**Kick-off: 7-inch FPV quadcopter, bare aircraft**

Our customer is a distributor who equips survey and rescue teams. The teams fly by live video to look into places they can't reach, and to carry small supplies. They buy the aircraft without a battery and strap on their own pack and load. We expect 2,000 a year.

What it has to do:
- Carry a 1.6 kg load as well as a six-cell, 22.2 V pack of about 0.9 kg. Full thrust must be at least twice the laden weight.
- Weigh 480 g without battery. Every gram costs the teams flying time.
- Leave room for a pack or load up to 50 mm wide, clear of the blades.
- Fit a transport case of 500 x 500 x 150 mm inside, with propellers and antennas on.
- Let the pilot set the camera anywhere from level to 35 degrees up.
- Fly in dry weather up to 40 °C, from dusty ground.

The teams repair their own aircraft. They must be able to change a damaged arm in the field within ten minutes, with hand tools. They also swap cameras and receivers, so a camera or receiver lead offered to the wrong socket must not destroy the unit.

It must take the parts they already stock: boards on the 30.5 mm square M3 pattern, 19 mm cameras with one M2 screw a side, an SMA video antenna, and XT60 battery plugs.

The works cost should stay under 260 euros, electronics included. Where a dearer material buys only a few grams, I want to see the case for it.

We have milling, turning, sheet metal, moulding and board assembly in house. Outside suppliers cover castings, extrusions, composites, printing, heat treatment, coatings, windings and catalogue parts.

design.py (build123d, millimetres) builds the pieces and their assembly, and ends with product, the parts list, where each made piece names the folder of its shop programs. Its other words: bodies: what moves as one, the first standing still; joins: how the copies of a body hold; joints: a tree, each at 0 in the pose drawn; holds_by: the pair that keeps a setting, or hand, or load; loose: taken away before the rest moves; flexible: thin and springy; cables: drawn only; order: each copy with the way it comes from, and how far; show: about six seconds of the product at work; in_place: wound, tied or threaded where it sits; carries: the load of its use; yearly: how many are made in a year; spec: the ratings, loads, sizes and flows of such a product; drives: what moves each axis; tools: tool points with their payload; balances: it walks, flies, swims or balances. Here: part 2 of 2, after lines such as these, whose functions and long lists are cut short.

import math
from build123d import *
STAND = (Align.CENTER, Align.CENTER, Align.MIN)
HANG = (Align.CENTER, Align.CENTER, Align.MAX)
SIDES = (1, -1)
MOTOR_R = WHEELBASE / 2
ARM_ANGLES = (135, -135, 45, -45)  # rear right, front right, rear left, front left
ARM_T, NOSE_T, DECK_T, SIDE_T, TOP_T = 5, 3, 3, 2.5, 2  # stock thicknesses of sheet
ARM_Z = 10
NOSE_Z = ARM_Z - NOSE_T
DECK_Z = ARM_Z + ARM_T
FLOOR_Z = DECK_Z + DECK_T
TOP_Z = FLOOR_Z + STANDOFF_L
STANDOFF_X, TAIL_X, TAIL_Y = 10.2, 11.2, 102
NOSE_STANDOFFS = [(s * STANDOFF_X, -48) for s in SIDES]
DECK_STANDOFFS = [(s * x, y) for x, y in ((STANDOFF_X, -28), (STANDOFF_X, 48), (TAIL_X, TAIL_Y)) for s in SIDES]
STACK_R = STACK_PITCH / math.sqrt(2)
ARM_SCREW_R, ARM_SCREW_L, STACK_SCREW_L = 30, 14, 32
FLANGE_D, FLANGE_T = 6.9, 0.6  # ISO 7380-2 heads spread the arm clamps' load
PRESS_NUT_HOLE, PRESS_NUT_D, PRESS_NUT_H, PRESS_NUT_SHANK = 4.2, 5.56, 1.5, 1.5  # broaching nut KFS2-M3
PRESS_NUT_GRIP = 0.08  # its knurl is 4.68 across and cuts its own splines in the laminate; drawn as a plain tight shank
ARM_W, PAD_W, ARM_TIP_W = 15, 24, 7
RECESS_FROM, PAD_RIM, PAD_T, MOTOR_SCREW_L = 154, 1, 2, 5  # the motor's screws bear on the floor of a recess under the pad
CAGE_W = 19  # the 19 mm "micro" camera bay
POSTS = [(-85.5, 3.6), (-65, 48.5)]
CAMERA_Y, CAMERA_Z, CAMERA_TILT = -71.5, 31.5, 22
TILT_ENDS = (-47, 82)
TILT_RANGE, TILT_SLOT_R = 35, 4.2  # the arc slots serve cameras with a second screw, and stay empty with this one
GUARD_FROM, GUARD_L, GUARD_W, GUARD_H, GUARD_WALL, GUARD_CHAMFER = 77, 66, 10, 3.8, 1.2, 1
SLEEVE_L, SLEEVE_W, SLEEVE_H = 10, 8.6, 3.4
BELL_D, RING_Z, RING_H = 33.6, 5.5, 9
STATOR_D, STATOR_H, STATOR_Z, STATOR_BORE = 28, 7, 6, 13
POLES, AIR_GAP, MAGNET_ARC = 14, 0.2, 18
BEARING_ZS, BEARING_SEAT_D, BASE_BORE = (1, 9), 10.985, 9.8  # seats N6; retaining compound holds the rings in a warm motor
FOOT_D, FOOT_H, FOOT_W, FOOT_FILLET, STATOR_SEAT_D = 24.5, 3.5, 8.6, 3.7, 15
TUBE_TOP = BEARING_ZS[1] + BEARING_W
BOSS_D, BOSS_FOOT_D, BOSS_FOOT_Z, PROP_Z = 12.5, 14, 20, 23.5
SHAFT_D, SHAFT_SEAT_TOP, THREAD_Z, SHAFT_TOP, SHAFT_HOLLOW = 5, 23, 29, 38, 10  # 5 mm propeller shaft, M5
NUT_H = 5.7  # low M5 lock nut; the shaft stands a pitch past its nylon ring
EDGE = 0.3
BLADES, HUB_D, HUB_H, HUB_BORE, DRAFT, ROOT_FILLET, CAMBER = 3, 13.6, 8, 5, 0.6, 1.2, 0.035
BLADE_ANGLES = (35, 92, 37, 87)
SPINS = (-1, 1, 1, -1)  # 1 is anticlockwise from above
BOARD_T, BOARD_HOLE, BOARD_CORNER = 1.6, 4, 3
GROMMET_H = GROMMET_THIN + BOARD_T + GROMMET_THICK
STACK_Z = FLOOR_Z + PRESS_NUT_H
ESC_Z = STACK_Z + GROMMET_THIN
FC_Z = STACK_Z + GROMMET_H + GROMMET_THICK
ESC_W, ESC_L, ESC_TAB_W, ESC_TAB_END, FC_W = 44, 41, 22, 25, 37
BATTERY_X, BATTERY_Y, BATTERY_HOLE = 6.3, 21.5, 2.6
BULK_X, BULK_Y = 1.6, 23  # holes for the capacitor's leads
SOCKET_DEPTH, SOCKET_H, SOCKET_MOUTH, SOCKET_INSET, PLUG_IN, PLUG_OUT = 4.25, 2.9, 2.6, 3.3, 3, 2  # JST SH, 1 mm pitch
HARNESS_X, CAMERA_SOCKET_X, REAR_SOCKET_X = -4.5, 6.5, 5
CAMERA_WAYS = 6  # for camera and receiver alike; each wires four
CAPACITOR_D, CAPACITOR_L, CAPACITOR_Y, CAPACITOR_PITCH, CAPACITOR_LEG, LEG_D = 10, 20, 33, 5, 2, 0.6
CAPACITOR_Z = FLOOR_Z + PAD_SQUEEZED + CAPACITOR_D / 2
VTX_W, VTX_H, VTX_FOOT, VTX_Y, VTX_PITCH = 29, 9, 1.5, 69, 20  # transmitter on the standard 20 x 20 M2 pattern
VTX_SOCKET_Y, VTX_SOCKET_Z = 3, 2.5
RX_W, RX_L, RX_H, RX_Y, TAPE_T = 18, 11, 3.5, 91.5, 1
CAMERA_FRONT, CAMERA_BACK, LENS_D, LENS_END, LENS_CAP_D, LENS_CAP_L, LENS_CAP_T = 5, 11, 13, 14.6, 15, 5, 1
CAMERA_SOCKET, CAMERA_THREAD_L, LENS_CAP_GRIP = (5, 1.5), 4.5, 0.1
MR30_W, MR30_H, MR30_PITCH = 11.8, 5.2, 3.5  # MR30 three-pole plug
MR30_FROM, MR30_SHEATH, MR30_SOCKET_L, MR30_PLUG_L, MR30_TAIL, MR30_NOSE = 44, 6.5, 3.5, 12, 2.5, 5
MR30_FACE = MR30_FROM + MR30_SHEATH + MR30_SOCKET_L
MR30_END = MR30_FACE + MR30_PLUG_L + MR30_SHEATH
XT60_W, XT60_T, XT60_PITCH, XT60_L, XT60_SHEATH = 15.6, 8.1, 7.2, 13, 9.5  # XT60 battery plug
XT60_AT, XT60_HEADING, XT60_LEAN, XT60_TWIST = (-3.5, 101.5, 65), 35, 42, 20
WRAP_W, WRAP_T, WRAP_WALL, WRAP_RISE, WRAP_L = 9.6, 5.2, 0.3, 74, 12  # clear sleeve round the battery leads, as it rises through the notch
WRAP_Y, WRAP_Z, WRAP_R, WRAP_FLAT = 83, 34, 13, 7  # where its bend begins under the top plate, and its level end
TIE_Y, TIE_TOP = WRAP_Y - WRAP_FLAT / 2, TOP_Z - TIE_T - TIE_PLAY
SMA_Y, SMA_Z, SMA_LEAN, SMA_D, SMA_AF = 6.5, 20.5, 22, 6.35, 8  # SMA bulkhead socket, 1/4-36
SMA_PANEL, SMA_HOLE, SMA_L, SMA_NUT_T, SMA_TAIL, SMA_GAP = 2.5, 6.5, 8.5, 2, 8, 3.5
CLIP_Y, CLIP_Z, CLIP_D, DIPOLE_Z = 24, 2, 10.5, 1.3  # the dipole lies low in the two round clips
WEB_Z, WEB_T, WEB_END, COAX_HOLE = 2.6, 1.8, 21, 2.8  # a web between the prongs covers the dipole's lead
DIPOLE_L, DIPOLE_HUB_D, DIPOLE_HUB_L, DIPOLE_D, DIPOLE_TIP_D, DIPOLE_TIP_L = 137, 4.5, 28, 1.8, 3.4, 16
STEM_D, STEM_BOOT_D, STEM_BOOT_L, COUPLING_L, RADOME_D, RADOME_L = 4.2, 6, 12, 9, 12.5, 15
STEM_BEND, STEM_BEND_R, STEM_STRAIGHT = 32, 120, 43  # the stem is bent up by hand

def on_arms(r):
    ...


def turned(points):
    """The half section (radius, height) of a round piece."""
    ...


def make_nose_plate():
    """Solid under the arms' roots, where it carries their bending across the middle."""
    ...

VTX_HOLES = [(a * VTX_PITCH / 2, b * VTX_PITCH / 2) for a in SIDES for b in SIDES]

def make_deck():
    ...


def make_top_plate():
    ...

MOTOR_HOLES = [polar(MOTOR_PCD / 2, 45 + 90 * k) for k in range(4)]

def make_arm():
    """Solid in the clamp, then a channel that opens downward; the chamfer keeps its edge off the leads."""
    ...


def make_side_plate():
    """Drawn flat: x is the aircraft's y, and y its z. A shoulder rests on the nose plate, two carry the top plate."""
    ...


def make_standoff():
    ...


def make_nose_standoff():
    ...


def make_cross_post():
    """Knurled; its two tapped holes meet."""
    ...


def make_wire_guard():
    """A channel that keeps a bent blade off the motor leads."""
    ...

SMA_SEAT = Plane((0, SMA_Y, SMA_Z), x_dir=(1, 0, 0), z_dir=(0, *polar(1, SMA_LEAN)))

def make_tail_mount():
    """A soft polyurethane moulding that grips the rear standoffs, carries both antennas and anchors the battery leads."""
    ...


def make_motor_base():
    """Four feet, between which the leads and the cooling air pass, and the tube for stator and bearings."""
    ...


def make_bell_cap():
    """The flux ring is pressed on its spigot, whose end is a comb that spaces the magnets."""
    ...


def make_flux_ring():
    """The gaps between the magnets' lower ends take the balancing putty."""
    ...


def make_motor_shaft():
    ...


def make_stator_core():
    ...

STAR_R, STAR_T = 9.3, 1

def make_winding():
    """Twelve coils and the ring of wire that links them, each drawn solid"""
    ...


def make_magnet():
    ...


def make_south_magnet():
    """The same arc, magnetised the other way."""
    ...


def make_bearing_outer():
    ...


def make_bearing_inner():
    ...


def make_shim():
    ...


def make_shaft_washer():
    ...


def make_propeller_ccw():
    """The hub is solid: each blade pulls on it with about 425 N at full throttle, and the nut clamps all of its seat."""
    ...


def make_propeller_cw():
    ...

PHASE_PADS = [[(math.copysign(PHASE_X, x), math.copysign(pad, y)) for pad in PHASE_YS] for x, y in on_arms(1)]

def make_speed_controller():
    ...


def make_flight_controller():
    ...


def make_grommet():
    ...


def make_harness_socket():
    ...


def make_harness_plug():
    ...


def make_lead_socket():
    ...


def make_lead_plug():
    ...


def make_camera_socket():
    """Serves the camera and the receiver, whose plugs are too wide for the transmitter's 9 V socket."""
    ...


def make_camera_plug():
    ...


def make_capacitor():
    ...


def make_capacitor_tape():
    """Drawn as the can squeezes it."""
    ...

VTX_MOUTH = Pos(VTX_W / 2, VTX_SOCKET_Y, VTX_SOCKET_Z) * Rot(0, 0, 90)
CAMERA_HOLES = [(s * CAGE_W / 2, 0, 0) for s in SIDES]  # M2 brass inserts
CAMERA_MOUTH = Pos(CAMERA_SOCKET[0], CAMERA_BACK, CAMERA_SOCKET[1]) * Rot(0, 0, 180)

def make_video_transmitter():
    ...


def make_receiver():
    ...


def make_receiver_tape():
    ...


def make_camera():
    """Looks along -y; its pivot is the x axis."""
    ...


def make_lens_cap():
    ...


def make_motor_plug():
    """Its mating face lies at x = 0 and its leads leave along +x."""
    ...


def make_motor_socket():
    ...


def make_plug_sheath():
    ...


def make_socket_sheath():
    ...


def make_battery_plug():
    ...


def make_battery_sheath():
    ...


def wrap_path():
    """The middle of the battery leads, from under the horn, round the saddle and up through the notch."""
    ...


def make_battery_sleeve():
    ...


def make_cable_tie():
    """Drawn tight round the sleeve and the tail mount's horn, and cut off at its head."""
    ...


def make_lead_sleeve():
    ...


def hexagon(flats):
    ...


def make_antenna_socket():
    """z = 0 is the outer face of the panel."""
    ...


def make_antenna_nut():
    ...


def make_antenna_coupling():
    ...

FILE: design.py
def make_video_antenna():
    with BuildPart() as antenna:
        with BuildLine(Plane.YZ) as stem:
            straight = Line((0, 0), (0, STEM_STRAIGHT))
            bend = JernArc(straight @ 1, (0, 1), STEM_BEND_R, STEM_BEND)
            PolarLine(bend @ 1, STEM_BOOT_L, 90 + STEM_BEND)
        path = stem.wire()
        with BuildSketch():
            Circle(STEM_D / 2)
        sweep(path=path)
        Cone(STEM_BOOT_D / 2, STEM_D / 2 + EDGE, STEM_BOOT_L, align=STAND)
        with Locations(Plane(path @ 1, z_dir=path % 1)):
            Cone(STEM_D / 2 + 0.1, STEM_BOOT_D / 2, 3, align=HANG)
            Cylinder(RADOME_D / 2, RADOME_L, align=STAND)
        fillet([e for e in antenna.edges().filter_by(GeomType.CIRCLE) if abs(e.radius - RADOME_D / 2) < 0.01], 2.2)
    return antenna.part


def make_control_antenna():
    """A dipole along z, with its feed toward -y."""
    half = [(DIPOLE_HUB_D / 2, DIPOLE_HUB_L / 2), (DIPOLE_D / 2, DIPOLE_HUB_L / 2 + 5), (DIPOLE_D / 2, DIPOLE_L / 2 - DIPOLE_TIP_L),
            (DIPOLE_TIP_D / 2, DIPOLE_L / 2 - DIPOLE_TIP_L + 0.5), (DIPOLE_TIP_D / 2, DIPOLE_L / 2), (0, DIPOLE_L / 2)]
    with BuildPart() as antenna:
        revolve(turned([(r, -z) for r, z in reversed(half)] + half), Axis.Z)
        fillet([e for e in antenna.edges() if abs(e.center().Z) > DIPOLE_L / 2 - 1], DIPOLE_TIP_D / 2 - EDGE)
        with Locations(Plane.XZ):
            Cylinder(COAX_HOLE / 2 - 0.2, 9, align=STAND)
    return antenna.part


# ================================================================ fasteners
def button_screw(length):
    with BuildPart() as screw:
        with BuildSketch(Plane.XZ):
            with BuildLine():
                Polyline((1.2, 1.65), (0, 1.65), (0, -length), (1.15, -length), (1.5, 0.35 - length), (1.5, 0), (2.85, 0), (2.85, 0.25))
                RadiusArc((2.85, 0.25), (1.2, 1.65), -3)
            make_face()
        revolve(axis=Axis.Z)
        extrude(Plane.XY.offset(0.6) * hexagon(2), 2, mode=Mode.SUBTRACT)
    return screw.part


def make_frame_screw():
    return button_screw(8)


def make_motor_screw():
    return button_screw(MOTOR_SCREW_L)


def make_shaft_screw():
    return button_screw(5)


def flanged_screw(length):
    with BuildPart() as screw:
        add(button_screw(length))
        Cylinder(FLANGE_D / 2, FLANGE_T, align=STAND)
    return screw.part


def make_arm_screw():
    return flanged_screw(ARM_SCREW_L)


def make_stack_screw():
    return flanged_screw(STACK_SCREW_L)


def make_unit_screw():
    with BuildPart() as screw:
        Cylinder(1.9, 2, align=STAND)
        chamfer(screw.edges().group_by(Axis.Z)[-1], 0.2)
        Cylinder(1, 6, align=HANG)
        extrude(Plane.XY.offset(0.9) * hexagon(1.5), 2, mode=Mode.SUBTRACT)
    return screw.part


def make_press_nut():
    with BuildPart() as nut:
        Cylinder(PRESS_NUT_D / 2, PRESS_NUT_H, align=STAND)
        Cylinder((PRESS_NUT_HOLE + PRESS_NUT_GRIP) / 2, PRESS_NUT_SHANK, align=HANG)
        chamfer(nut.edges().group_by(Axis.Z)[0], EDGE)
        Hole(1.5)
    return nut.part


def make_stack_nut():
    with BuildPart() as nut:
        extrude(hexagon(5.5), 2.4)
        with Locations((0, 0, 2.4)):
            Cone(2.6, 2.2, 1.6, align=STAND)
        Hole(1.5)
    return nut.part


def make_propeller_nut():
    with BuildPart() as nut:
        extrude(hexagon(8), NUT_H - 1.7)
        revolve(turned([(0, 0), (5.6, 0), (5.6, 0.8), (3.9, 1.6), (3.9, NUT_H - 0.6), (3.2, NUT_H), (0, NUT_H)]), Axis.Z)
        Hole(SHAFT_D / 2)
    return nut.part


# ================================================================ places
FLIP = Rot(180, 0, 0)
ARMS = [Rot(0, 0, a) for a in ARM_ANGLES]
MOTORS = [arm * Pos(MOTOR_R, 0, DECK_Z) for arm in ARMS]
ROTORS = [Pos(x, y, DECK_Z) * Rot(0, 0, a) for (x, y), a in zip(on_arms(MOTOR_R), BLADE_ANGLES)]
MR30S = [arm * Pos(MR30_FACE, 0, DECK_Z + MR30_H / 2) for arm in ARMS]
CAMERA = Pos(0, CAMERA_Y, CAMERA_Z) * Rot(-CAMERA_TILT, 0, 0)
VTX = Pos(0, VTX_Y, FLOOR_Z)
MOUNT = Pos(0, TAIL_Y, FLOOR_Z)
SMA = MOUNT * SMA_SEAT.location
XT60 = Pos(XT60_AT) * Rot(0, 0, XT60_HEADING) * Rot(-XT60_LEAN, 0, 0) * Rot(0, 0, XT60_TWIST) * Pos(0, 0, XT60_SHEATH)
WRAP = Pos(0, WRAP_Y, WRAP_Z)
MAGNETS = [Pos(0, 0, STATOR_Z) * Rot(0, 0, 360 * k / POLES) for k in range(POLES)]
ESC_TOP, FC_TOP = ESC_Z + BOARD_T, FC_Z + BOARD_T
ESC_MOUTH, FC_MOUTH = (w / 2 - SOCKET_INSET + SOCKET_MOUTH for w in (ESC_L, FC_W))
HARNESS_SOCKETS = [Pos(HARNESS_X, -ESC_MOUTH, ESC_TOP), Pos(HARNESS_X, -FC_MOUTH, FC_TOP)]
LEAD_SOCKET = Pos(REAR_SOCKET_X, FC_MOUTH, FC_TOP) * Rot(0, 0, 180)  # for the transmitter
RECEIVER_SOCKET = Pos(-REAR_SOCKET_X, FC_MOUTH, FC_TOP) * Rot(0, 0, 180)
LEAD_PLUGS = [LEAD_SOCKET, VTX * VTX_MOUTH]
CAMERA_PLUGS = [Pos(CAMERA_SOCKET_X, -FC_MOUTH, FC_TOP), CAMERA * CAMERA_MOUTH]


def outside_cage(y, z, side):
    return Pos(side * (CAGE_W / 2 + SIDE_T), y, z) * Rot(0, side * 90, 0)


if __name__ == "__main__":
    arm, side_plate, standoff, nose_standoff, post, guard = make_arm(), make_side_plate(), make_standoff(), make_nose_standoff(), make_cross_post(), make_wire_guard()
    base, cap, ring, shaft, core, winding = make_motor_base(), make_bell_cap(), make_flux_ring(), make_motor_shaft(), make_stator_core(), make_winding()
    north, south, outer, inner, shim, shaft_washer = make_magnet(), make_south_magnet(), make_bearing_outer(), make_bearing_inner(), make_shim(), make_shaft_washer()
    ccw, cw, propeller_nut, grommet, sleeve = make_propeller_ccw(), make_propeller_cw(), make_propeller_nut(), make_grommet(), make_lead_sleeve()
    motor_plug, motor_socket, plug_sheath, socket_sheath = make_motor_plug(), make_motor_socket(), make_plug_sheath(), make_socket_sheath()
    harness_socket, harness_plug, lead_plug = make_harness_socket(), make_harness_plug(), make_lead_plug()
    camera_socket, camera_plug = make_camera_socket(), make_camera_plug()
    frame_screw, motor_screw, shaft_screw, arm_screw, stack_screw = make_frame_screw(), make_motor_screw(), make_shaft_screw(), make_arm_screw(), make_stack_screw()
    unit_screw, press_nut, stack_nut = make_unit_screw(), make_press_nut(), make_stack_nut()
    assembly = Compound(children=[
        Pos(0, 0, DECK_Z) * make_deck(),  # Deck-1
        Pos(0, 0, NOSE_Z) * make_nose_plate(),  # Nose plate-1
        Pos(0, 0, TOP_Z) * make_top_plate(),  # Top plate-1
        *[a * Pos(0, 0, ARM_Z) * arm for a in ARMS],  # Arm
        *[Plane.YZ.offset(x).location * side_plate for x in (CAGE_W / 2, -CAGE_W / 2 - SIDE_T)],  # Side plate
        *[Pos(x, y, FLOOR_Z) * standoff for x, y in DECK_STANDOFFS],  # Standoff
        *[Pos(x, y, ARM_Z) * nose_standoff for x, y in NOSE_STANDOFFS],  # Nose standoff
        *[Pos(-CAGE_W / 2, y, z) * Rot(0, 90, 0) * post for y, z in POSTS],  # Cross post
        *[Pos(x, y, DECK_Z) * FLIP * frame_screw for x, y in DECK_STANDOFFS],  # Frame screw
        *[Pos(x, y, NOSE_Z) * FLIP * frame_screw for x, y in NOSE_STANDOFFS],  # Frame screw
        *[Pos(x, y, TOP_Z + TOP_T) * frame_screw for x, y in DECK_STANDOFFS + NOSE_STANDOFFS],  # Frame screw
        *[outside_cage(y, z, s) * frame_screw for y, z in POSTS for s in SIDES],  # Frame screw
        *[Pos(x, y, FLOOR_Z) * press_nut for x, y in on_arms(STACK_R) + on_arms(ARM_SCREW_R)],  # Press nut
        *[Pos(x, y, NOSE_Z) * FLIP * arm_screw for x, y in on_arms(ARM_SCREW_R)],  # Arm screw
        *[Pos(x, y, NOSE_Z) * FLIP * stack_screw for x, y in on_arms(STACK_R)],  # Stack screw
        *[m * base for m in MOTORS],  # Motor base
        *[m * Pos(x, y, -PAD_T) * FLIP * motor_screw for m in MOTORS for x, y in MOTOR_HOLES],  # Motor screw
        *[m * Pos(0, 0, STATOR_Z) * core for m in MOTORS],  # Stator core
        *[m * Pos(0, 0, STATOR_Z) * winding for m in MOTORS],  # Winding
        *[m * Pos(0, 0, z) * outer for m in MOTORS for z in BEARING_ZS],  # Bearing outer ring
        *[r * Pos(0, 0, z) * inner for r in ROTORS for z in BEARING_ZS],  # Bearing inner ring
        *[r * shaft for r in ROTORS],  # Motor shaft
        *[r * cap for r in ROTORS],  # Bell cap
        *[r * Pos(0, 0, RING_Z) * ring for r in ROTORS],  # Flux ring
        *[r * p * north for r in ROTORS for p in MAGNETS[::2]],  # Magnet
        *[r * p * south for r in ROTORS for p in MAGNETS[1::2]],  # South magnet
        *[r * Pos(0, 0, TUBE_TOP) * shim for r in ROTORS],  # Shim
        *[r * Pos(0, 0, BEARING_ZS[0]) * FLIP * shaft_washer for r in ROTORS],  # Shaft washer
        *[r * Pos(0, 0, BEARING_ZS[0] - 0.5) * FLIP * shaft_screw for r in ROTORS],  # Shaft screw
        *[r * Pos(0, 0, PROP_Z) * cw for r, spin in zip(ROTORS, SPINS) if spin < 0],  # Propeller CW
        *[r * Pos(0, 0, PROP_Z) * ccw for r, spin in zip(ROTORS, SPINS) if spin > 0],  # Propeller CCW
        *[r * Pos(0, 0, PROP_Z + HUB_H) * propeller_nut for r in ROTORS],  # Propeller nut
        *[a * Pos(GUARD_FROM, 0, DECK_Z) * guard for a in ARMS],  # Wire guard
        *[a * Pos(GUARD_FROM + GUARD_L, 0, DECK_Z + SLEEVE_H / 2) * sleeve for a in ARMS],  # Lead sleeve
        *[p * motor_plug for p in MR30S],  # Motor plug
        *[p * Pos(MR30_PLUG_L, 0, 0) * plug_sheath for p in MR30S],  # Plug sheath
        *[p * motor_socket for p in MR30S],  # Motor socket
        *[p * Pos(-MR30_SOCKET_L, 0, 0) * socket_sheath for p in MR30S],  # Socket sheath
        Pos(0, 0, ESC_Z) * make_speed_controller(),  # Speed controller-1
        Pos(0, 0, FC_Z) * make_flight_controller(),  # Flight controller-1
        *[Pos(x, y, STACK_Z) * grommet for x, y in on_arms(STACK_R)],  # Grommet
        *[Pos(x, y, STACK_Z + 2 * GROMMET_H) * FLIP * grommet for x, y in on_arms(STACK_R)],  # Grommet
        *[Pos(x, y, STACK_Z + 2 * GROMMET_H) * stack_nut for x, y in on_arms(STACK_R)],  # Stack nut
        Pos(0, CAPACITOR_Y + CAPACITOR_L / 2, FLOOR_Z) * make_capacitor_tape(),  # Capacitor tape-1
        Pos(0, CAPACITOR_Y, CAPACITOR_Z) * Rot(-90, 0, 0) * make_capacitor(),  # Capacitor-1
        *[p * harness_socket for p in HARNESS_SOCKETS],  # Harness socket
        *[p * harness_plug for p in HARNESS_SOCKETS],  # Harness plug
        LEAD_SOCKET * make_lead_socket(),  # Lead socket-1
        *[p * lead_plug for p in LEAD_PLUGS],  # Lead plug
        *[p * camera_socket for p in (CAMERA_PLUGS[0], RECEIVER_SOCKET)],  # Camera socket
        *[p * camera_plug for p in (*CAMERA_PLUGS, RECEIVER_SOCKET)],  # Camera plug
        WRAP * make_battery_sleeve(),  # Battery sleeve-1
        Pos(0, TIE_Y, WRAP_Z) * make_cable_tie(),  # Cable tie-1
        XT60 * make_battery_plug(),  # Battery plug-1
        XT60 * make_battery_sheath(),  # Battery sheath-1
        VTX * make_video_transmitter(),  # Video transmitter-1

        *[Pos(x, VTX_Y + y, DECK_Z) * FLIP * unit_screw for x, y in VTX_HOLES],  # Unit screw
        Pos(0, RX_Y, FLOOR_Z) * make_receiver_tape(),  # Receiver tape-1
        Pos(0, RX_Y, FLOOR_Z + TAPE_T) * make_receiver(),  # Receiver-1
        MOUNT * make_tail_mount(),  # Tail mount-1
        SMA * Rot(0, 0, 90) * make_antenna_socket(),  # Antenna socket-1
        SMA * make_antenna_nut(),  # Antenna nut-1
        SMA * Pos(0, 0, SMA_GAP) * make_antenna_coupling(),  # Antenna coupling-1
        SMA * Pos(0, 0, SMA_GAP + COUPLING_L) * make_video_antenna(),  # Video antenna-1
        MOUNT * Pos(0, CLIP_Y, DIPOLE_Z) * Rot(0, 90, 0) * make_control_antenna(),  # Control antenna-1
        CAMERA * make_camera(),  # Camera-1
        CAMERA * make_lens_cap(),  # Lens cap-1
        *[outside_cage(CAMERA_Y, CAMERA_Z, s) * unit_screw for s in SIDES],  # Unit screw
    ])


# ================================================================ product
def copies(name, *numbers):
    return [f"{name}-{n}" for n in numbers]


def run(name, count, group):
    """The copies of one group, where each group has count of them."""
    return copies(name, *range(count * (group - 1) + 1, count * group + 1))


def spot(place, x=0, y=0, z=0):
    return [round(v, 2) for v in (place * Pos(x, y, z)).position]


def heading(place, x, y, z):
    return [round(v, 3) for v in ((place * Pos(x, y, z)).position - place.position).normalized()]


def thread(d, pitch, start, end, male=False):
    return {"male": male, "d": d, "pitch": pitch, "from": list(start), "to": list(end)}


def cable(d, colour, *stations):
    return {"d": d, "finish": f"{colour} plastic", "through": [[*s] if isinstance(s[0], str) else ["frame", *s] for s in stations]}


def put(names, way, travel):
    return {"put": [names] if isinstance(names, str) else names, "from": list(way), "travel": travel}


NUMBERS = (1, 2, 3, 4)
UP, DOWN, LEFT, RIGHT, AHEAD, ASTERN = (0, 0, 1), (0, 0, -1), (1, 0, 0), (-1, 0, 0), (0, -1, 0), (0, 1, 0)
PROPELLERS = ["Propeller CW-1", "Propeller CCW-1", "Propeller CCW-2", "Propeller CW-2"]
FC_SOCKETS = ["Harness socket-2", "Camera socket-1", "Lead socket-1", "Camera socket-2"]
PILLARS = run("Standoff", 6, 1) + run("Nose standoff", 2, 1)
PHASE_WIRE_D, BATTERY_WIRE_D, BULK_WIRE_D, SIGNAL_WIRE_D, COAX_D = 2.2, 4.2, 1.8, 0.8, 1.8  # 18, 12, 20 and 28 AWG; RG178
PLUG_Z = SOCKET_H / 2


def magnets(n):
    return run("Magnet", POLES // 2, n) + run("South magnet", POLES // 2, n)


def motor_lead(arm, k):
    """From the motor plug, under the guard and through the sleeve, to the winding."""
    flat, along = k * (PHASE_WIRE_D + 0.1), heading(arm, 1, 0, 0)
    return cable(PHASE_WIRE_D, "black",
                 (spot(arm, MR30_FACE + MR30_PLUG_L + MR30_TAIL, k * MR30_PITCH, DECK_Z + MR30_H / 2), along),
                 (spot(arm, MR30_END - 2, k * MR30_PITCH, DECK_Z + MR30_H / 2), along),
                 (spot(arm, GUARD_FROM + 2, flat, DECK_Z + 1.3), along),
                 (spot(arm, GUARD_FROM + GUARD_L - 6, flat, DECK_Z + 1.3), along),
                 (spot(arm, GUARD_FROM + GUARD_L + SLEEVE_L - 1, flat, DECK_Z + SLEEVE_H / 2), along),
                 (spot(arm, MOTOR_R - STAR_R - 1, flat, DECK_Z + FOOT_H + 0.3), heading(arm, 1, 0, 0.7)))


def phase_lead(arm, pads, k):
    """From the motor socket, past the corner of the stack, to a pad of the speed controller."""
    x, y = pads[k]
    sx, sy = math.copysign(1, x), math.copysign(1, y)
    across, inward = sx * sy * (k - 1) * MR30_PITCH, heading(arm, -1, 0, 0)
    return cable(PHASE_WIRE_D, "black",
                 (spot(arm, MR30_FROM + MR30_SHEATH - MR30_TAIL, across, DECK_Z + MR30_H / 2), inward),
                 (spot(arm, MR30_FROM + 0.5, across, DECK_Z + MR30_H / 2), inward),
                 ([sx * (28.4 - 2.2 * k), sy * (19 + 2.2 * k), FLOOR_Z + 3.6], [-sx * 0.25, -sy, 0.35]),
                 ([x + sx, y, ESC_TOP + PHASE_WIRE_D / 2], [-sx * 0.7, -sy * 0.7, 0]))


def battery_lead(side, colour):
    """Slack from the floating board to the tie, then in its sleeve round the saddle, and on to the plug."""
    pin, axis, path = -side * XT60_PITCH / 2, heading(XT60, 0, 0, 1), wrap_path()
    return cable(BATTERY_WIRE_D, colour,
                 ([side * BATTERY_X, BATTERY_Y, ESC_TOP + BATTERY_WIRE_D / 2], [0, 1, 0.45]),
                 ([side * 4.9, 48, 30.7], ASTERN),
                 ([side * 4.2, 60, 30.4], [-side * 0.1, 1, 0.05]),
                 *[(spot(WRAP, side * (WRAP_W - WRAP_T) / 2, (path @ t).Y, (path @ t).Z), [round(v, 3) for v in path % t]) for t in (0, 0.2, 0.43, 0.66, 0.92)],
                 (spot(XT60, 0, pin, -XT60_SHEATH - 0.5), axis),
                 (spot(XT60, 0, pin, -3), axis))


def capacitor_lead(side, colour):
    """An arch of silicone wire from the floating board to a leg of the can."""
    return cable(BULK_WIRE_D, colour,
                 ([side * BULK_X, BULK_Y, ESC_TOP + BULK_WIRE_D / 2], [0, 1, 0.6]),
                 ([side * CAPACITOR_PITCH / 2, CAPACITOR_Y - CAPACITOR_LEG, CAPACITOR_Z], [0, 1, -0.5]))


def from_plug(place, x=0, body="frame"):
    return body, spot(place, x, -PLUG_OUT, PLUG_Z), heading(place, 0, -1, 0)


def into_plug(place, x=0, body="frame"):
    return body, spot(place, x, -PLUG_OUT, PLUG_Z), heading(place, 0, 1, 0)


def motor_steps(n):
    return [
        {"group": f"bell {n}", "steps": [
            {"put": [f"Bell cap-{n}"]},
            put(f"Motor shaft-{n}", DOWN, 30),
            put(f"Flux ring-{n}", DOWN, 30),
            put(run("Magnet", POLES // 2, n), DOWN, 20),  # each into its notch of the comb
            put(run("South magnet", POLES // 2, n), DOWN, 20),
            # Once the glue has set, the bell is balanced to G6.3 in two planes: putty in the cap's recess and between the magnets' lower ends
            put(f"Shim-{n}", DOWN, 20)]},
        {"group": f"arm {n}", "steps": [
            {"put": [f"Motor base-{n}"]},  # the outer rings are pressed in with retaining compound
            put([f"Bearing outer ring-{2 * n - 1}", f"Bearing inner ring-{2 * n - 1}"], DOWN, 10),
            put([f"Bearing outer ring-{2 * n}", f"Bearing inner ring-{2 * n}"], UP, 10),
            put([f"Stator core-{n}", f"Winding-{n}"], UP, 15),
            put(f"@bell {n}", UP, 20),
            put(f"Shaft washer-{n}", DOWN, 10),
            put(f"Shaft screw-{n}", DOWN, 10),
            put(f"Arm-{n}", DOWN, 10),
            put(run("Motor screw", 4, n), DOWN, 12),
            put(f"Lead sleeve-{n}", heading(ARMS[n - 1], -1, 0, 0), 15),
            put(f"Wire guard-{n}", UP, 10),
            put([f"Motor plug-{n}", f"Plug sheath-{n}"], UP, 10)]}]


FRAME_ALLOY = {"material": "aluminium 7075-T6", "finish": "#242426 anodised"}
LAMINATE = {"material": "phenolic laminate", "finish": "#242426 plastic"}
BLACK_ALLOY = {"material": "aluminium 6061-T6", "finish": "#202022 anodised"}
SMOKE = {"material": "PC", "finish": "#a59d92 clear plastic"}
NEODYMIUM = {"material": "neodymium", "finish": "nickel", "grams": 0.34}
YELLOW, GREY, WHITE = ({"material": "PA6", "finish": f"{colour} plastic"} for colour in ("#f5d800", "#77777b", "white"))
STATOR = "wound motor stator 2807, 12 slots, 1300 rpm/V, 25 V 40 A"
MOTOR_PLUG, MOTOR_SOCKET = "MR30 three-pole plug with sheath, 30 A", "MR30 three-pole socket with sheath, 30 A"
BATTERY_PLUG, ANTENNA = "XT60 battery plug with sheath, 60 A", "video antenna 5.8 GHz, 150 mm, SMA"
SMA_PITCH = 0.706
FULL_THRUST, LIFT_R = 18, 62  # newtons a rotor, at about 21,000 rpm and 36 A; the radius at which a blade lifts

product = {
    "name": "7-inch FPV quadcopter",
    "yearly": 2000,
    "pieces": {
        "Deck": {"folder": "deck", **LAMINATE},
        "Nose plate": {"folder": "nose_plate", **FRAME_ALLOY},
        "Top plate": {"folder": "top_plate", **LAMINATE},
        "Arm": {"folder": "arm", **FRAME_ALLOY},
        "Side plate": {"folder": "side_plate", **LAMINATE},
        "Standoff": {"folder": "standoff", **BLACK_ALLOY},
        "Nose standoff": {"folder": "nose_standoff", **BLACK_ALLOY},
        "Cross post": {"folder": "cross_post", **BLACK_ALLOY, "finish": "#3c3c40 anodised"},
        "Motor base": {"folder": "motor_base", **BLACK_ALLOY},
        "Bell cap": {"folder": "bell_cap", **BLACK_ALLOY, "material": "aluminium 7075-T6"},
        "Flux ring": {"folder": "flux_ring", "material": "mild steel S235", "finish": "black paint"},
        "Motor shaft": {"folder": "motor_shaft", "material": "stainless steel 420", "finish": "stainless steel"},
        "Propeller CW": {"folder": "propeller_cw", **SMOKE},
        "Propeller CCW": {"folder": "propeller_ccw", **SMOKE},
        "Wire guard": {"folder": "wire_guard", "material": "PVC", "finish": "black plastic"},
        "Tail mount": {"folder": "tail_mount", "material": "TPU", "finish": "black plastic"},
        "Speed controller": {"folder": "speed_controller", "material": "FR4", "finish": "black plastic"},
        "Flight controller": {"folder": "flight_controller", "material": "FR4", "finish": "black plastic"},
        "Stator core": {"bought": STATOR, "material": "electrical steel M270-35A", "finish": "#3f5148 paint", "grams": 14},
        "Winding": {"bought": STATOR, "material": "copper", "finish": "copper", "grams": 7.5},
        "Magnet": {"bought": "arc magnet N52SH 7 x 4.7 x 1.4, north pole inside", **NEODYMIUM},
        "South magnet": {"bought": "arc magnet N52SH 7 x 4.7 x 1.4, south pole inside", **NEODYMIUM},
        "Bearing outer ring": {"bought": "BEARING 685"},
        "Bearing inner ring": {"bought": "BEARING 685"},
        "Shim": {"bought": "brass shim washer 5.3 x 6.8 x 0.3", "material": "brass C260", "finish": "brass"},
        "Shaft washer": {"bought": "ISO7089 M3"},
        "Shaft screw": {"bought": "ISO7380 M3x5"},
        "Motor screw": {"bought": f"ISO7380 M3x{MOTOR_SCREW_L}"},
        "Frame screw": {"bought": "ISO7380 M3x8", "finish": "stainless steel"},
        **{name: {"bought": f"flanged button head socket screw M3 x {length}, class 10.9, with locking patch", "material": "bolt steel 23MnB4", "finish": "blackened steel",
                  "threads": [thread(3, 0.5, (0, 0, 0), (0, 0, -length), male=True)]} for name, length in (("Arm screw", ARM_SCREW_L), ("Stack screw", STACK_SCREW_L))},
        "Unit screw": {"bought": "ISO4762 M2x6", "finish": "stainless steel"},
        "Press nut": {"bought": "knurled broaching nut KFS2-M3 for laminates", "material": "stainless steel 303", "finish": "stainless steel",
                      "threads": [thread(3, 0.5, (0, 0, PRESS_NUT_H), (0, 0, -PRESS_NUT_SHANK))]},
        "Stack nut": {"bought": "ISO10511 M3", "finish": "blackened steel"},
        "Propeller nut": {"bought": "low flanged nylon-insert lock nut M5", "material": "aluminium 7075-T6", "finish": "stainless steel", "grams": 0.7,
                          "threads": [thread(SHAFT_D, 0.8, (0, 0, 0), (0, 0, NUT_H))]},
        "Grommet": {"bought": "silicone anti-vibration grommet M3 x 7", "material": "silicone", "finish": "white plastic"},
        "Capacitor": {"bought": "electrolytic capacitor 1000 uF 35 V, low ESR, 10 x 20", "finish": "black plastic", "grams": 2.5},
        "Capacitor tape": {"bought": "double-sided foam tape 1 mm", "material": "foam", "finish": "dark grey rubber"},
        "Harness socket": {"bought": "JST SH socket, 8 ways", **WHITE},
        "Harness plug": {"bought": "JST SH plug, 8 ways", **WHITE},
        "Lead socket": {"bought": "JST SH socket, 4 ways", **WHITE},
        "Lead plug": {"bought": "JST SH plug, 4 ways", **WHITE},
        "Camera socket": {"bought": f"JST SH socket, {CAMERA_WAYS} ways", **WHITE},
        "Camera plug": {"bought": f"JST SH plug, {CAMERA_WAYS} ways", **WHITE},
        "Motor plug": {"bought": MOTOR_PLUG, **YELLOW, "grams": 1},
        "Plug sheath": {"bought": MOTOR_PLUG, **GREY},
        "Motor socket": {"bought": MOTOR_SOCKET, **YELLOW, "grams": 0.9},
        "Socket sheath": {"bought": MOTOR_SOCKET, **GREY},
        "Lead sleeve": {"bought": "heat-shrink sleeve 6 mm", "material": "rubber", "finish": "black rubber"},
        "Battery sleeve": {"bought": "clear heat-shrink sleeve 10 mm", "material": "PVC", "finish": "clear", "flexible": True},
        "Cable tie": {"bought": "nylon cable tie 2.5 x 100, 80 N", "material": "PA6", "finish": "black plastic"},
        "Battery plug": {"bought": BATTERY_PLUG, **YELLOW, "grams": 3.3},
        "Battery sheath": {"bought": BATTERY_PLUG, **GREY},
        "Video transmitter": {"bought": "video transmitter 5.8 GHz, 9 V 0.6 A", "finish": "#7c838b paint", "material": "aluminium 6061-T6", "grams": 12,
                              "threads": [thread(2, 0.4, (x, y, 0), (x, y, 4)) for x, y in VTX_HOLES]},
        "Receiver": {"bought": "radio control receiver, 5 V 0.1 A", "finish": "black plastic", "grams": 1.2},
        "Receiver tape": {"bought": "double-sided foam tape 1 mm", "material": "foam", "finish": "dark grey rubber"},
        "Antenna socket": {"bought": "SMA bulkhead socket on a pigtail", "material": "brass C360", "finish": "brass", "grams": 2.5,
                           "threads": [thread(SMA_D, SMA_PITCH, (0, 0, -SMA_PANEL), (0, 0, SMA_L), male=True)]},
        "Antenna nut": {"bought": "SMA panel nut 1/4-36", "material": "brass C360", "finish": "brass", "threads": [thread(SMA_D, SMA_PITCH, (0, 0, 0), (0, 0, SMA_NUT_T))]},
        "Antenna coupling": {"bought": ANTENNA, "material": "brass C360", "finish": "nickel", "grams": 2,
                             "threads": [thread(SMA_D, SMA_PITCH, (0, 0, 0), (0, 0, SMA_L - SMA_GAP))]},
        "Video antenna": {"bought": ANTENNA, "finish": "black plastic", "grams": 7},
        "Control antenna": {"bought": "T dipole antenna for the receiver", "finish": "black plastic", "grams": 3},
        "Camera": {"bought": "FPV night camera 19 mm, 5 V 0.2 A", "finish": "black plastic", "grams": 9,
                   "threads": [thread(2, 0.4, (x, y, z), (x - math.copysign(CAMERA_THREAD_L, x), y, z)) for x, y, z in CAMERA_HOLES]},
        "Lens cap": {"bought": "lens cap 13 mm", "material": "TPE", "finish": "#3a3a3e plastic"},
    },
    "bodies": {
        "frame": ["Deck-1"],
        **{f"rotor {n}": [PROPELLERS[n - 1], *magnets(n), *run("Bearing inner ring", 2, n),
                          *[f"{name}-{n}" for name in ("Motor shaft", "Bell cap", "Flux ring", "Shim", "Shaft washer", "Shaft screw", "Propeller nut")]] for n in NUMBERS},
        "camera": ["Camera-1", "Camera plug-2", "Unit screw-5", "Unit screw-6"],
        "lens cap": ["Lens cap-1"],
    },
    "joins": [
        *[[nut, "Deck-1", "press"] for nut in run("Press nut", 8, 1)],
        *[[bearing, f"Motor base-{n}", "press"] for n in NUMBERS for bearing in run("Bearing outer ring", 2, n)],
        *[[magnet, f"Flux ring-{n}", "glue"] for n in NUMBERS for magnet in magnets(n)],
        *[[f"{a}-{n}", f"{b}-{n}", how] for n in NUMBERS for a, b, how in (
            ("Stator core", "Motor base", "glue"), ("Flux ring", "Bell cap", "press"), ("Motor shaft", "Bell cap", "press"),
            ("Wire guard", "Arm", "glue"))],
        # Thread lock, of the kind that a key undoes.
        *[[f"Shaft screw-{n}", f"Motor shaft-{n}", "glue"] for n in NUMBERS],
        *[[screw, f"Motor base-{n}", "glue"] for n in NUMBERS for screw in run("Motor screw", 4, n)],
        *[[screw, pillar, "glue"] for screw, pillar in zip(run("Frame screw", 20, 1), 2 * PILLARS + copies("Cross post", 1, 1, 2, 2))],
        *[[screw, "Video transmitter-1", "glue"] for screw in run("Unit screw", 4, 1)],
        # Both screws of each arm are locked in their press nuts, by a patch of thread lock that bears being slackened for a change of arms.
        *[[screw, nut, "glue"] for screw, nut in zip(run("Stack screw", 4, 1) + run("Arm screw", 4, 1), run("Press nut", 8, 1))],
        *[[screw, "Camera-1", "glue"] for screw in copies("Unit screw", 5, 6)],  # a locking patch that bears being slackened
        ["Capacitor tape-1", "Deck-1", "glue"],
        ["Capacitor-1", "Capacitor tape-1", "glue"],
        ["Harness socket-1", "Speed controller-1", "solder"],
        *[[name, "Flight controller-1", "solder"] for name in FC_SOCKETS],
        *[[f"Motor socket-{n}", f"Motor plug-{n}", "press"] for n in NUMBERS],
        # Harness plug-1 and Lead plug-2 are also sealed in with epoxy, so that both leads part only at the flight controller.
        *[[f"Harness plug-{n}", f"Harness socket-{n}", "press"] for n in (1, 2)],
        *[[f"Lead plug-{n}", name, "press"] for n, name in enumerate(["Lead socket-1", "Video transmitter-1"], 1)],
        *[[f"Camera plug-{n}", name, "press"] for n, name in enumerate(["Camera socket-1", "Camera-1", "Camera socket-2"], 1)],
        ["Receiver tape-1", "Deck-1", "glue"],
        ["Receiver-1", "Receiver tape-1", "glue"],
        ["Control antenna-1", "Tail mount-1", "snap"],
        *[["Cable tie-1", name, "tie"] for name in ("Battery sleeve-1", "Tail mount-1")],
        *[["Tail mount-1", pillar, "press"] for pillar in copies("Standoff", 5, 6)],  # pushed on by hand: the soft sleeves stretch by 0.2
    ],
    "joints": [
        *[{"name": f"rotor {n}", "type": "hinge", "on": "frame", "moves": f"rotor {n}", "at": spot(m, z=STATOR_Z), "axis": [0, 0, spin]}
          for n, m, spin in zip(NUMBERS, MOTORS, SPINS)],
        # Slackened, set by hand and clamped again, in use between level and 35 degrees up. The upper post ends it upward;
        # downward only its own lead does, against the top plate
        {"name": "camera tilt", "type": "hinge", "on": "frame", "moves": "camera", "at": spot(CAMERA), "axis": [-1, 0, 0],
         "range": [end - CAMERA_TILT for end in TILT_ENDS], "holds_by": ["Unit screw-5", "Side plate-1"]},
        {"name": "lens cap", "type": "slide", "on": "camera", "moves": "lens cap", "at": spot(CAMERA, y=-LENS_END), "axis": heading(CAMERA, 0, -1, 0),
         "range": [0, 15], "loose": True},
    ],
    # 1300 rpm/V gives 7.3 mN m an ampere: 0.15 N m at 20 A, 0.29 at 40 A, and 28,900 rpm unloaded on 22.2 V.
    "drives": [{"joint": f"rotor {n}", "by": [f"Stator core-{n}", f"Flux ring-{n}"], "rated": 0.15, "peak": 0.29, "speed": 28900 * 6, "brake": False} for n in NUMBERS],
    "tools": [{"on": "Nose plate-1", "at": [0, 0, NOSE_Z], "payload_kg": 1.6}],
    "balances": True,
    # Battery rail: 22.2 V (25.2 V charged) from a six-cell pack (not fitted) on the XT60, 30 A in laden hover, 160 A in bursts; two 12 AWG leads to the speed controller.
    # Speed controller: 40 V switches behind a 26 V clamp diode, and the capacitor on two 20 AWG leads; step-down converters make 10 V, 0.2 A for its gate drivers
    # and 3.3 V, 0.1 A for its processors; each motor (20 A rated, 40 A peak) has one channel and three 18 AWG leads with an MR30.
    # Harness, eight ways: battery and ground to the flight controller (0.4 A, behind a 1.5 A fuse), current signal, telemetry and four motor commands.
    # Flight controller: 9 V, 0.6 A to the transmitter (four-way plug); 5 V, 0.3 A to camera and receiver (six-way); 3.3 V, 0.2 A to its own gyro, barometer and memory.
    # Six-way pinout: 5 V, ground, two camera signals, two receiver signals; the last two stand behind 1 kilohm resistors, and each socket leaves the other unit's ways open.
    # Its USB-C socket, for setting up, has a TVS array on the data pair.
    # Antennas: a coaxial lead from the transmitter to the SMA socket, and one from the receiver to the dipole.
    # There are no brakes, encoders or stop button: the radio disarms the motors, a lost signal stops them, and the XT60 isolates them.
    # The motors have no fuse, which would drop the aircraft: the shunts, sensed at their own pads (15 mV an ampere, to 218 A), and a divider
    # let the firmware limit the current and warn of a low pack.
    # The motor plugs and the battery plug are carried by their own leads; a pull on the battery plug ends at the tie and the tail mount's saddle.
    "cables": [
        *[motor_lead(arm, k) for arm in ARMS for k in (-1, 0, 1)],
        *[phase_lead(arm, pads, k) for arm, pads in zip(ARMS, PHASE_PADS) for k in range(3)],
        battery_lead(1, "red"),
        battery_lead(-1, "black"),
        capacitor_lead(1, "red"),
        capacitor_lead(-1, "black"),
        *[cable(SIGNAL_WIRE_D, colour, from_plug(HARNESS_SOCKETS[0], k - 3.5),
                ([HARNESS_X + k - 3.5, -ESC_MOUTH - PLUG_OUT - 4, (ESC_TOP + FC_TOP) / 2 + PLUG_Z], UP), into_plug(HARNESS_SOCKETS[1], k - 3.5))
          for k, colour in enumerate(["red", "black", "yellow", "green"] + 4 * ["white"])],
        *[cable(SIGNAL_WIRE_D, colour, from_plug(CAMERA_PLUGS[0], k - 2.5), ([4 + k - 1.5, -34, 25], [-0.1, -1, -1]),
                ([3 + k - 1.5, -44, 13.5], AHEAD), into_plug(CAMERA_PLUGS[1], 2.5 - k, "camera"))
          for k, colour in enumerate(["red", "black", "yellow", "white"])],
        *[cable(SIGNAL_WIRE_D, colour, from_plug(LEAD_PLUGS[0], k - 1.5), ([10 - 0.2 * k, 33, 30.3 - 0.8 * k], [0.1, 1, -0.7]),
                ([6.7, 48, 26.6 - 0.8 * k], [0, 1, -0.1]), ([11.5, 52.6, 25.6 - 0.8 * k], [1, 0.15, -0.15]), ([18.7 + 0.6 * k, 59.5 - 0.3 * k, 24 - 0.8 * k], [0.4, 1, -0.1]),
                ([20.5 + 0.9 * k, VTX_Y - 2.5, FLOOR_Z + VTX_SOCKET_Z + PLUG_Z], ASTERN), into_plug(LEAD_PLUGS[1], k - 1.5))
          for k, colour in enumerate(["orange", "white", "yellow", "black"])],
        *[cable(SIGNAL_WIRE_D, colour, from_plug(RECEIVER_SOCKET, (-2.5, -1.5, 1.5, 2.5)[k]), ([-5 + 1.5 - k, 48, 35], ASTERN), ([-9.5 + 1.5 - k, 76, 30], [0, 1, -0.2]),
                ([-6.5 + 1.5 - k, RX_Y - 3, FLOOR_Z + TAPE_T + RX_H], [0.2, 0.7, -1]))
          for k, colour in enumerate(["red", "black", "yellow", "white"])],
        cable(COAX_D, "white", ([10, VTX_Y - 12, FLOOR_Z + VTX_H], [0, 0.8, 0.6]), ([10, 71, 34], ASTERN), ([8, 84, 29.8], [-0.4, 1, -0.25]),
              (spot(SMA, z=-SMA_PANEL - SMA_TAIL), heading(SMA, 0, 0, 1))),
        cable(1.1, "grey", ([0, RX_Y + RX_L / 2 - 0.2, FLOOR_Z + DIPOLE_Z], ASTERN), (spot(MOUNT, 0, CLIP_Y - 9, DIPOLE_Z), ASTERN)),
    ],
    "order": [
        *[step for n in NUMBERS for step in motor_steps(n)],
        {"group": "speed controller", "steps": [
            {"put": ["Speed controller-1"]},
            put("Harness socket-1", UP, 5),
            put(run("Grommet", 4, 1), UP, 10),
            put("Harness plug-1", AHEAD, 5)]},
        {"group": "flight controller", "steps": [
            {"put": ["Flight controller-1"]},
            put(FC_SOCKETS, UP, 5),
            put(run("Grommet", 4, 2), DOWN, 10)]},
        {"group": "tail", "steps": [
            {"put": ["Tail mount-1"]},
            put("Antenna socket-1", heading(SMA, 0, 0, -1), 25),
            put("Antenna nut-1", heading(SMA, 0, 0, 1), 12),
            put("Control antenna-1", DOWN, 10)]},
        {"group": "camera", "steps": [
            {"put": ["Camera-1"]},
            put("Camera plug-2", heading(CAMERA, 0, 1, 0), 6),
            put("Lens cap-1", heading(CAMERA, 0, -1, 0), 8)]},
        {"group": "keel", "steps": [
            {"put": ["Nose plate-1"]},
            put(run("Stack screw", 4, 1), DOWN, 35)]},
        {"put": ["Deck-1"]},
        put(run("Press nut", 8, 1), UP, 5),
        put(run("Standoff", 6, 1), UP, 10),
        put(run("Frame screw", 6, 1), DOWN, 12),
        put("Video transmitter-1", UP, 30),
        put(run("Unit screw", 4, 1), DOWN, 10),
        # The stack screws hang the nose plate under the deck, half a turn slack. Each arm slides in between the plates until its fork stops on
        # its stack screw, and gets its own screw before the next arm comes; then all eight are tightened to 1 N m.
        put("@keel", DOWN, 35),
        *[step for n, arm in zip(NUMBERS, ARMS) for step in (put(f"@arm {n}", heading(arm, 1, 0, 0), 45), put(f"Arm screw-{n}", DOWN, 17))],
        put(run("Nose standoff", 2, 1), UP, 40),
        put(copies("Frame screw", 7, 8), DOWN, 12),
        put("Capacitor tape-1", UP, 30),
        put("Capacitor-1", UP, 30),
        put("@speed controller", UP, 30),
        *[{"put": [f"Motor socket-{n}", f"Socket sheath-{n}"], "path": [[6 * v for v in heading(arm, -1, 0, 0)], [0, 0, 30]]} for n, arm in zip(NUMBERS, ARMS)],
        put("@flight controller", UP, 20),
        put(run("Stack nut", 4, 1), UP, 10),
        {"put": ["Harness plug-2", "Camera plug-1"], "path": [[0, -3.5, 0], [0, 0, 20]]},
        put(["Lead plug-1", "Camera plug-3"], ASTERN, 6),
        put("Lead plug-2", LEFT, 8),
        put("Receiver tape-1", UP, 30),
        put("Receiver-1", UP, 30),
        put("@tail", UP, 30),
        {"put": ["Battery sleeve-1"], "in_place": "threaded"},  # with its leads, under the saddle and up behind it
        {"put": ["Cable tie-1"], "in_place": "tied"},
        put(run("Side plate", 2, 1), UP, 15),
        put("Cross post-1", AHEAD, 20),
        put("Frame screw-17", LEFT, 15),
        put("Frame screw-18", RIGHT, 15),
        put("@camera", AHEAD, 35),
        put("Unit screw-5", LEFT, 10),
        put("Unit screw-6", RIGHT, 10),
        put("Top plate-1", UP, 15),
        put(run("Frame screw", 8, 2), UP, 12),
        put("Cross post-2", UP, 10),
        put("Frame screw-19", LEFT, 15),
        put("Frame screw-20", RIGHT, 15),
        put(["Battery plug-1", "Battery sheath-1"], UP, 20),
        put(["Antenna coupling-1", "Video antenna-1"], heading(SMA, 0, 0, 1), 10),
        put(PROPELLERS, UP, 20),
        put(run("Propeller nut", 4, 1), UP, 10),  # 1 N m, which beds the hub into the serrated seat
    ],
    "show": [
        {"move": {"camera tilt": -CAMERA_TILT}, "seconds": 0.7},
        {"move": {"camera tilt": TILT_RANGE - CAMERA_TILT}, "seconds": 0.8},
        {"move": {f"rotor {n}": 360 for n in NUMBERS}, "seconds": 1.5},
        {"move": {f"rotor {n}": 2520 for n in NUMBERS}, "seconds": 3, "steady": True},
    ],
    "carries": [{"on": ["Top plate-1"], "newtons": 16}],
    "spec": {"grams": 480, "volts": 22.2, "mates": [["Deck-1", "holes 30.5"]],
             "loads": [{"on": "Arm-1", "newtons": FULL_THRUST, "way": list(UP), "at": spot(MOTORS[0], y=PAD_W / 2 - 2)},  # the four arms are alike
                       {"on": PROPELLERS[0], "newtons": FULL_THRUST / BLADES, "way": list(UP), "at": spot(ROTORS[0], LIFT_R, z=PROP_Z + 3.5)}]},
}
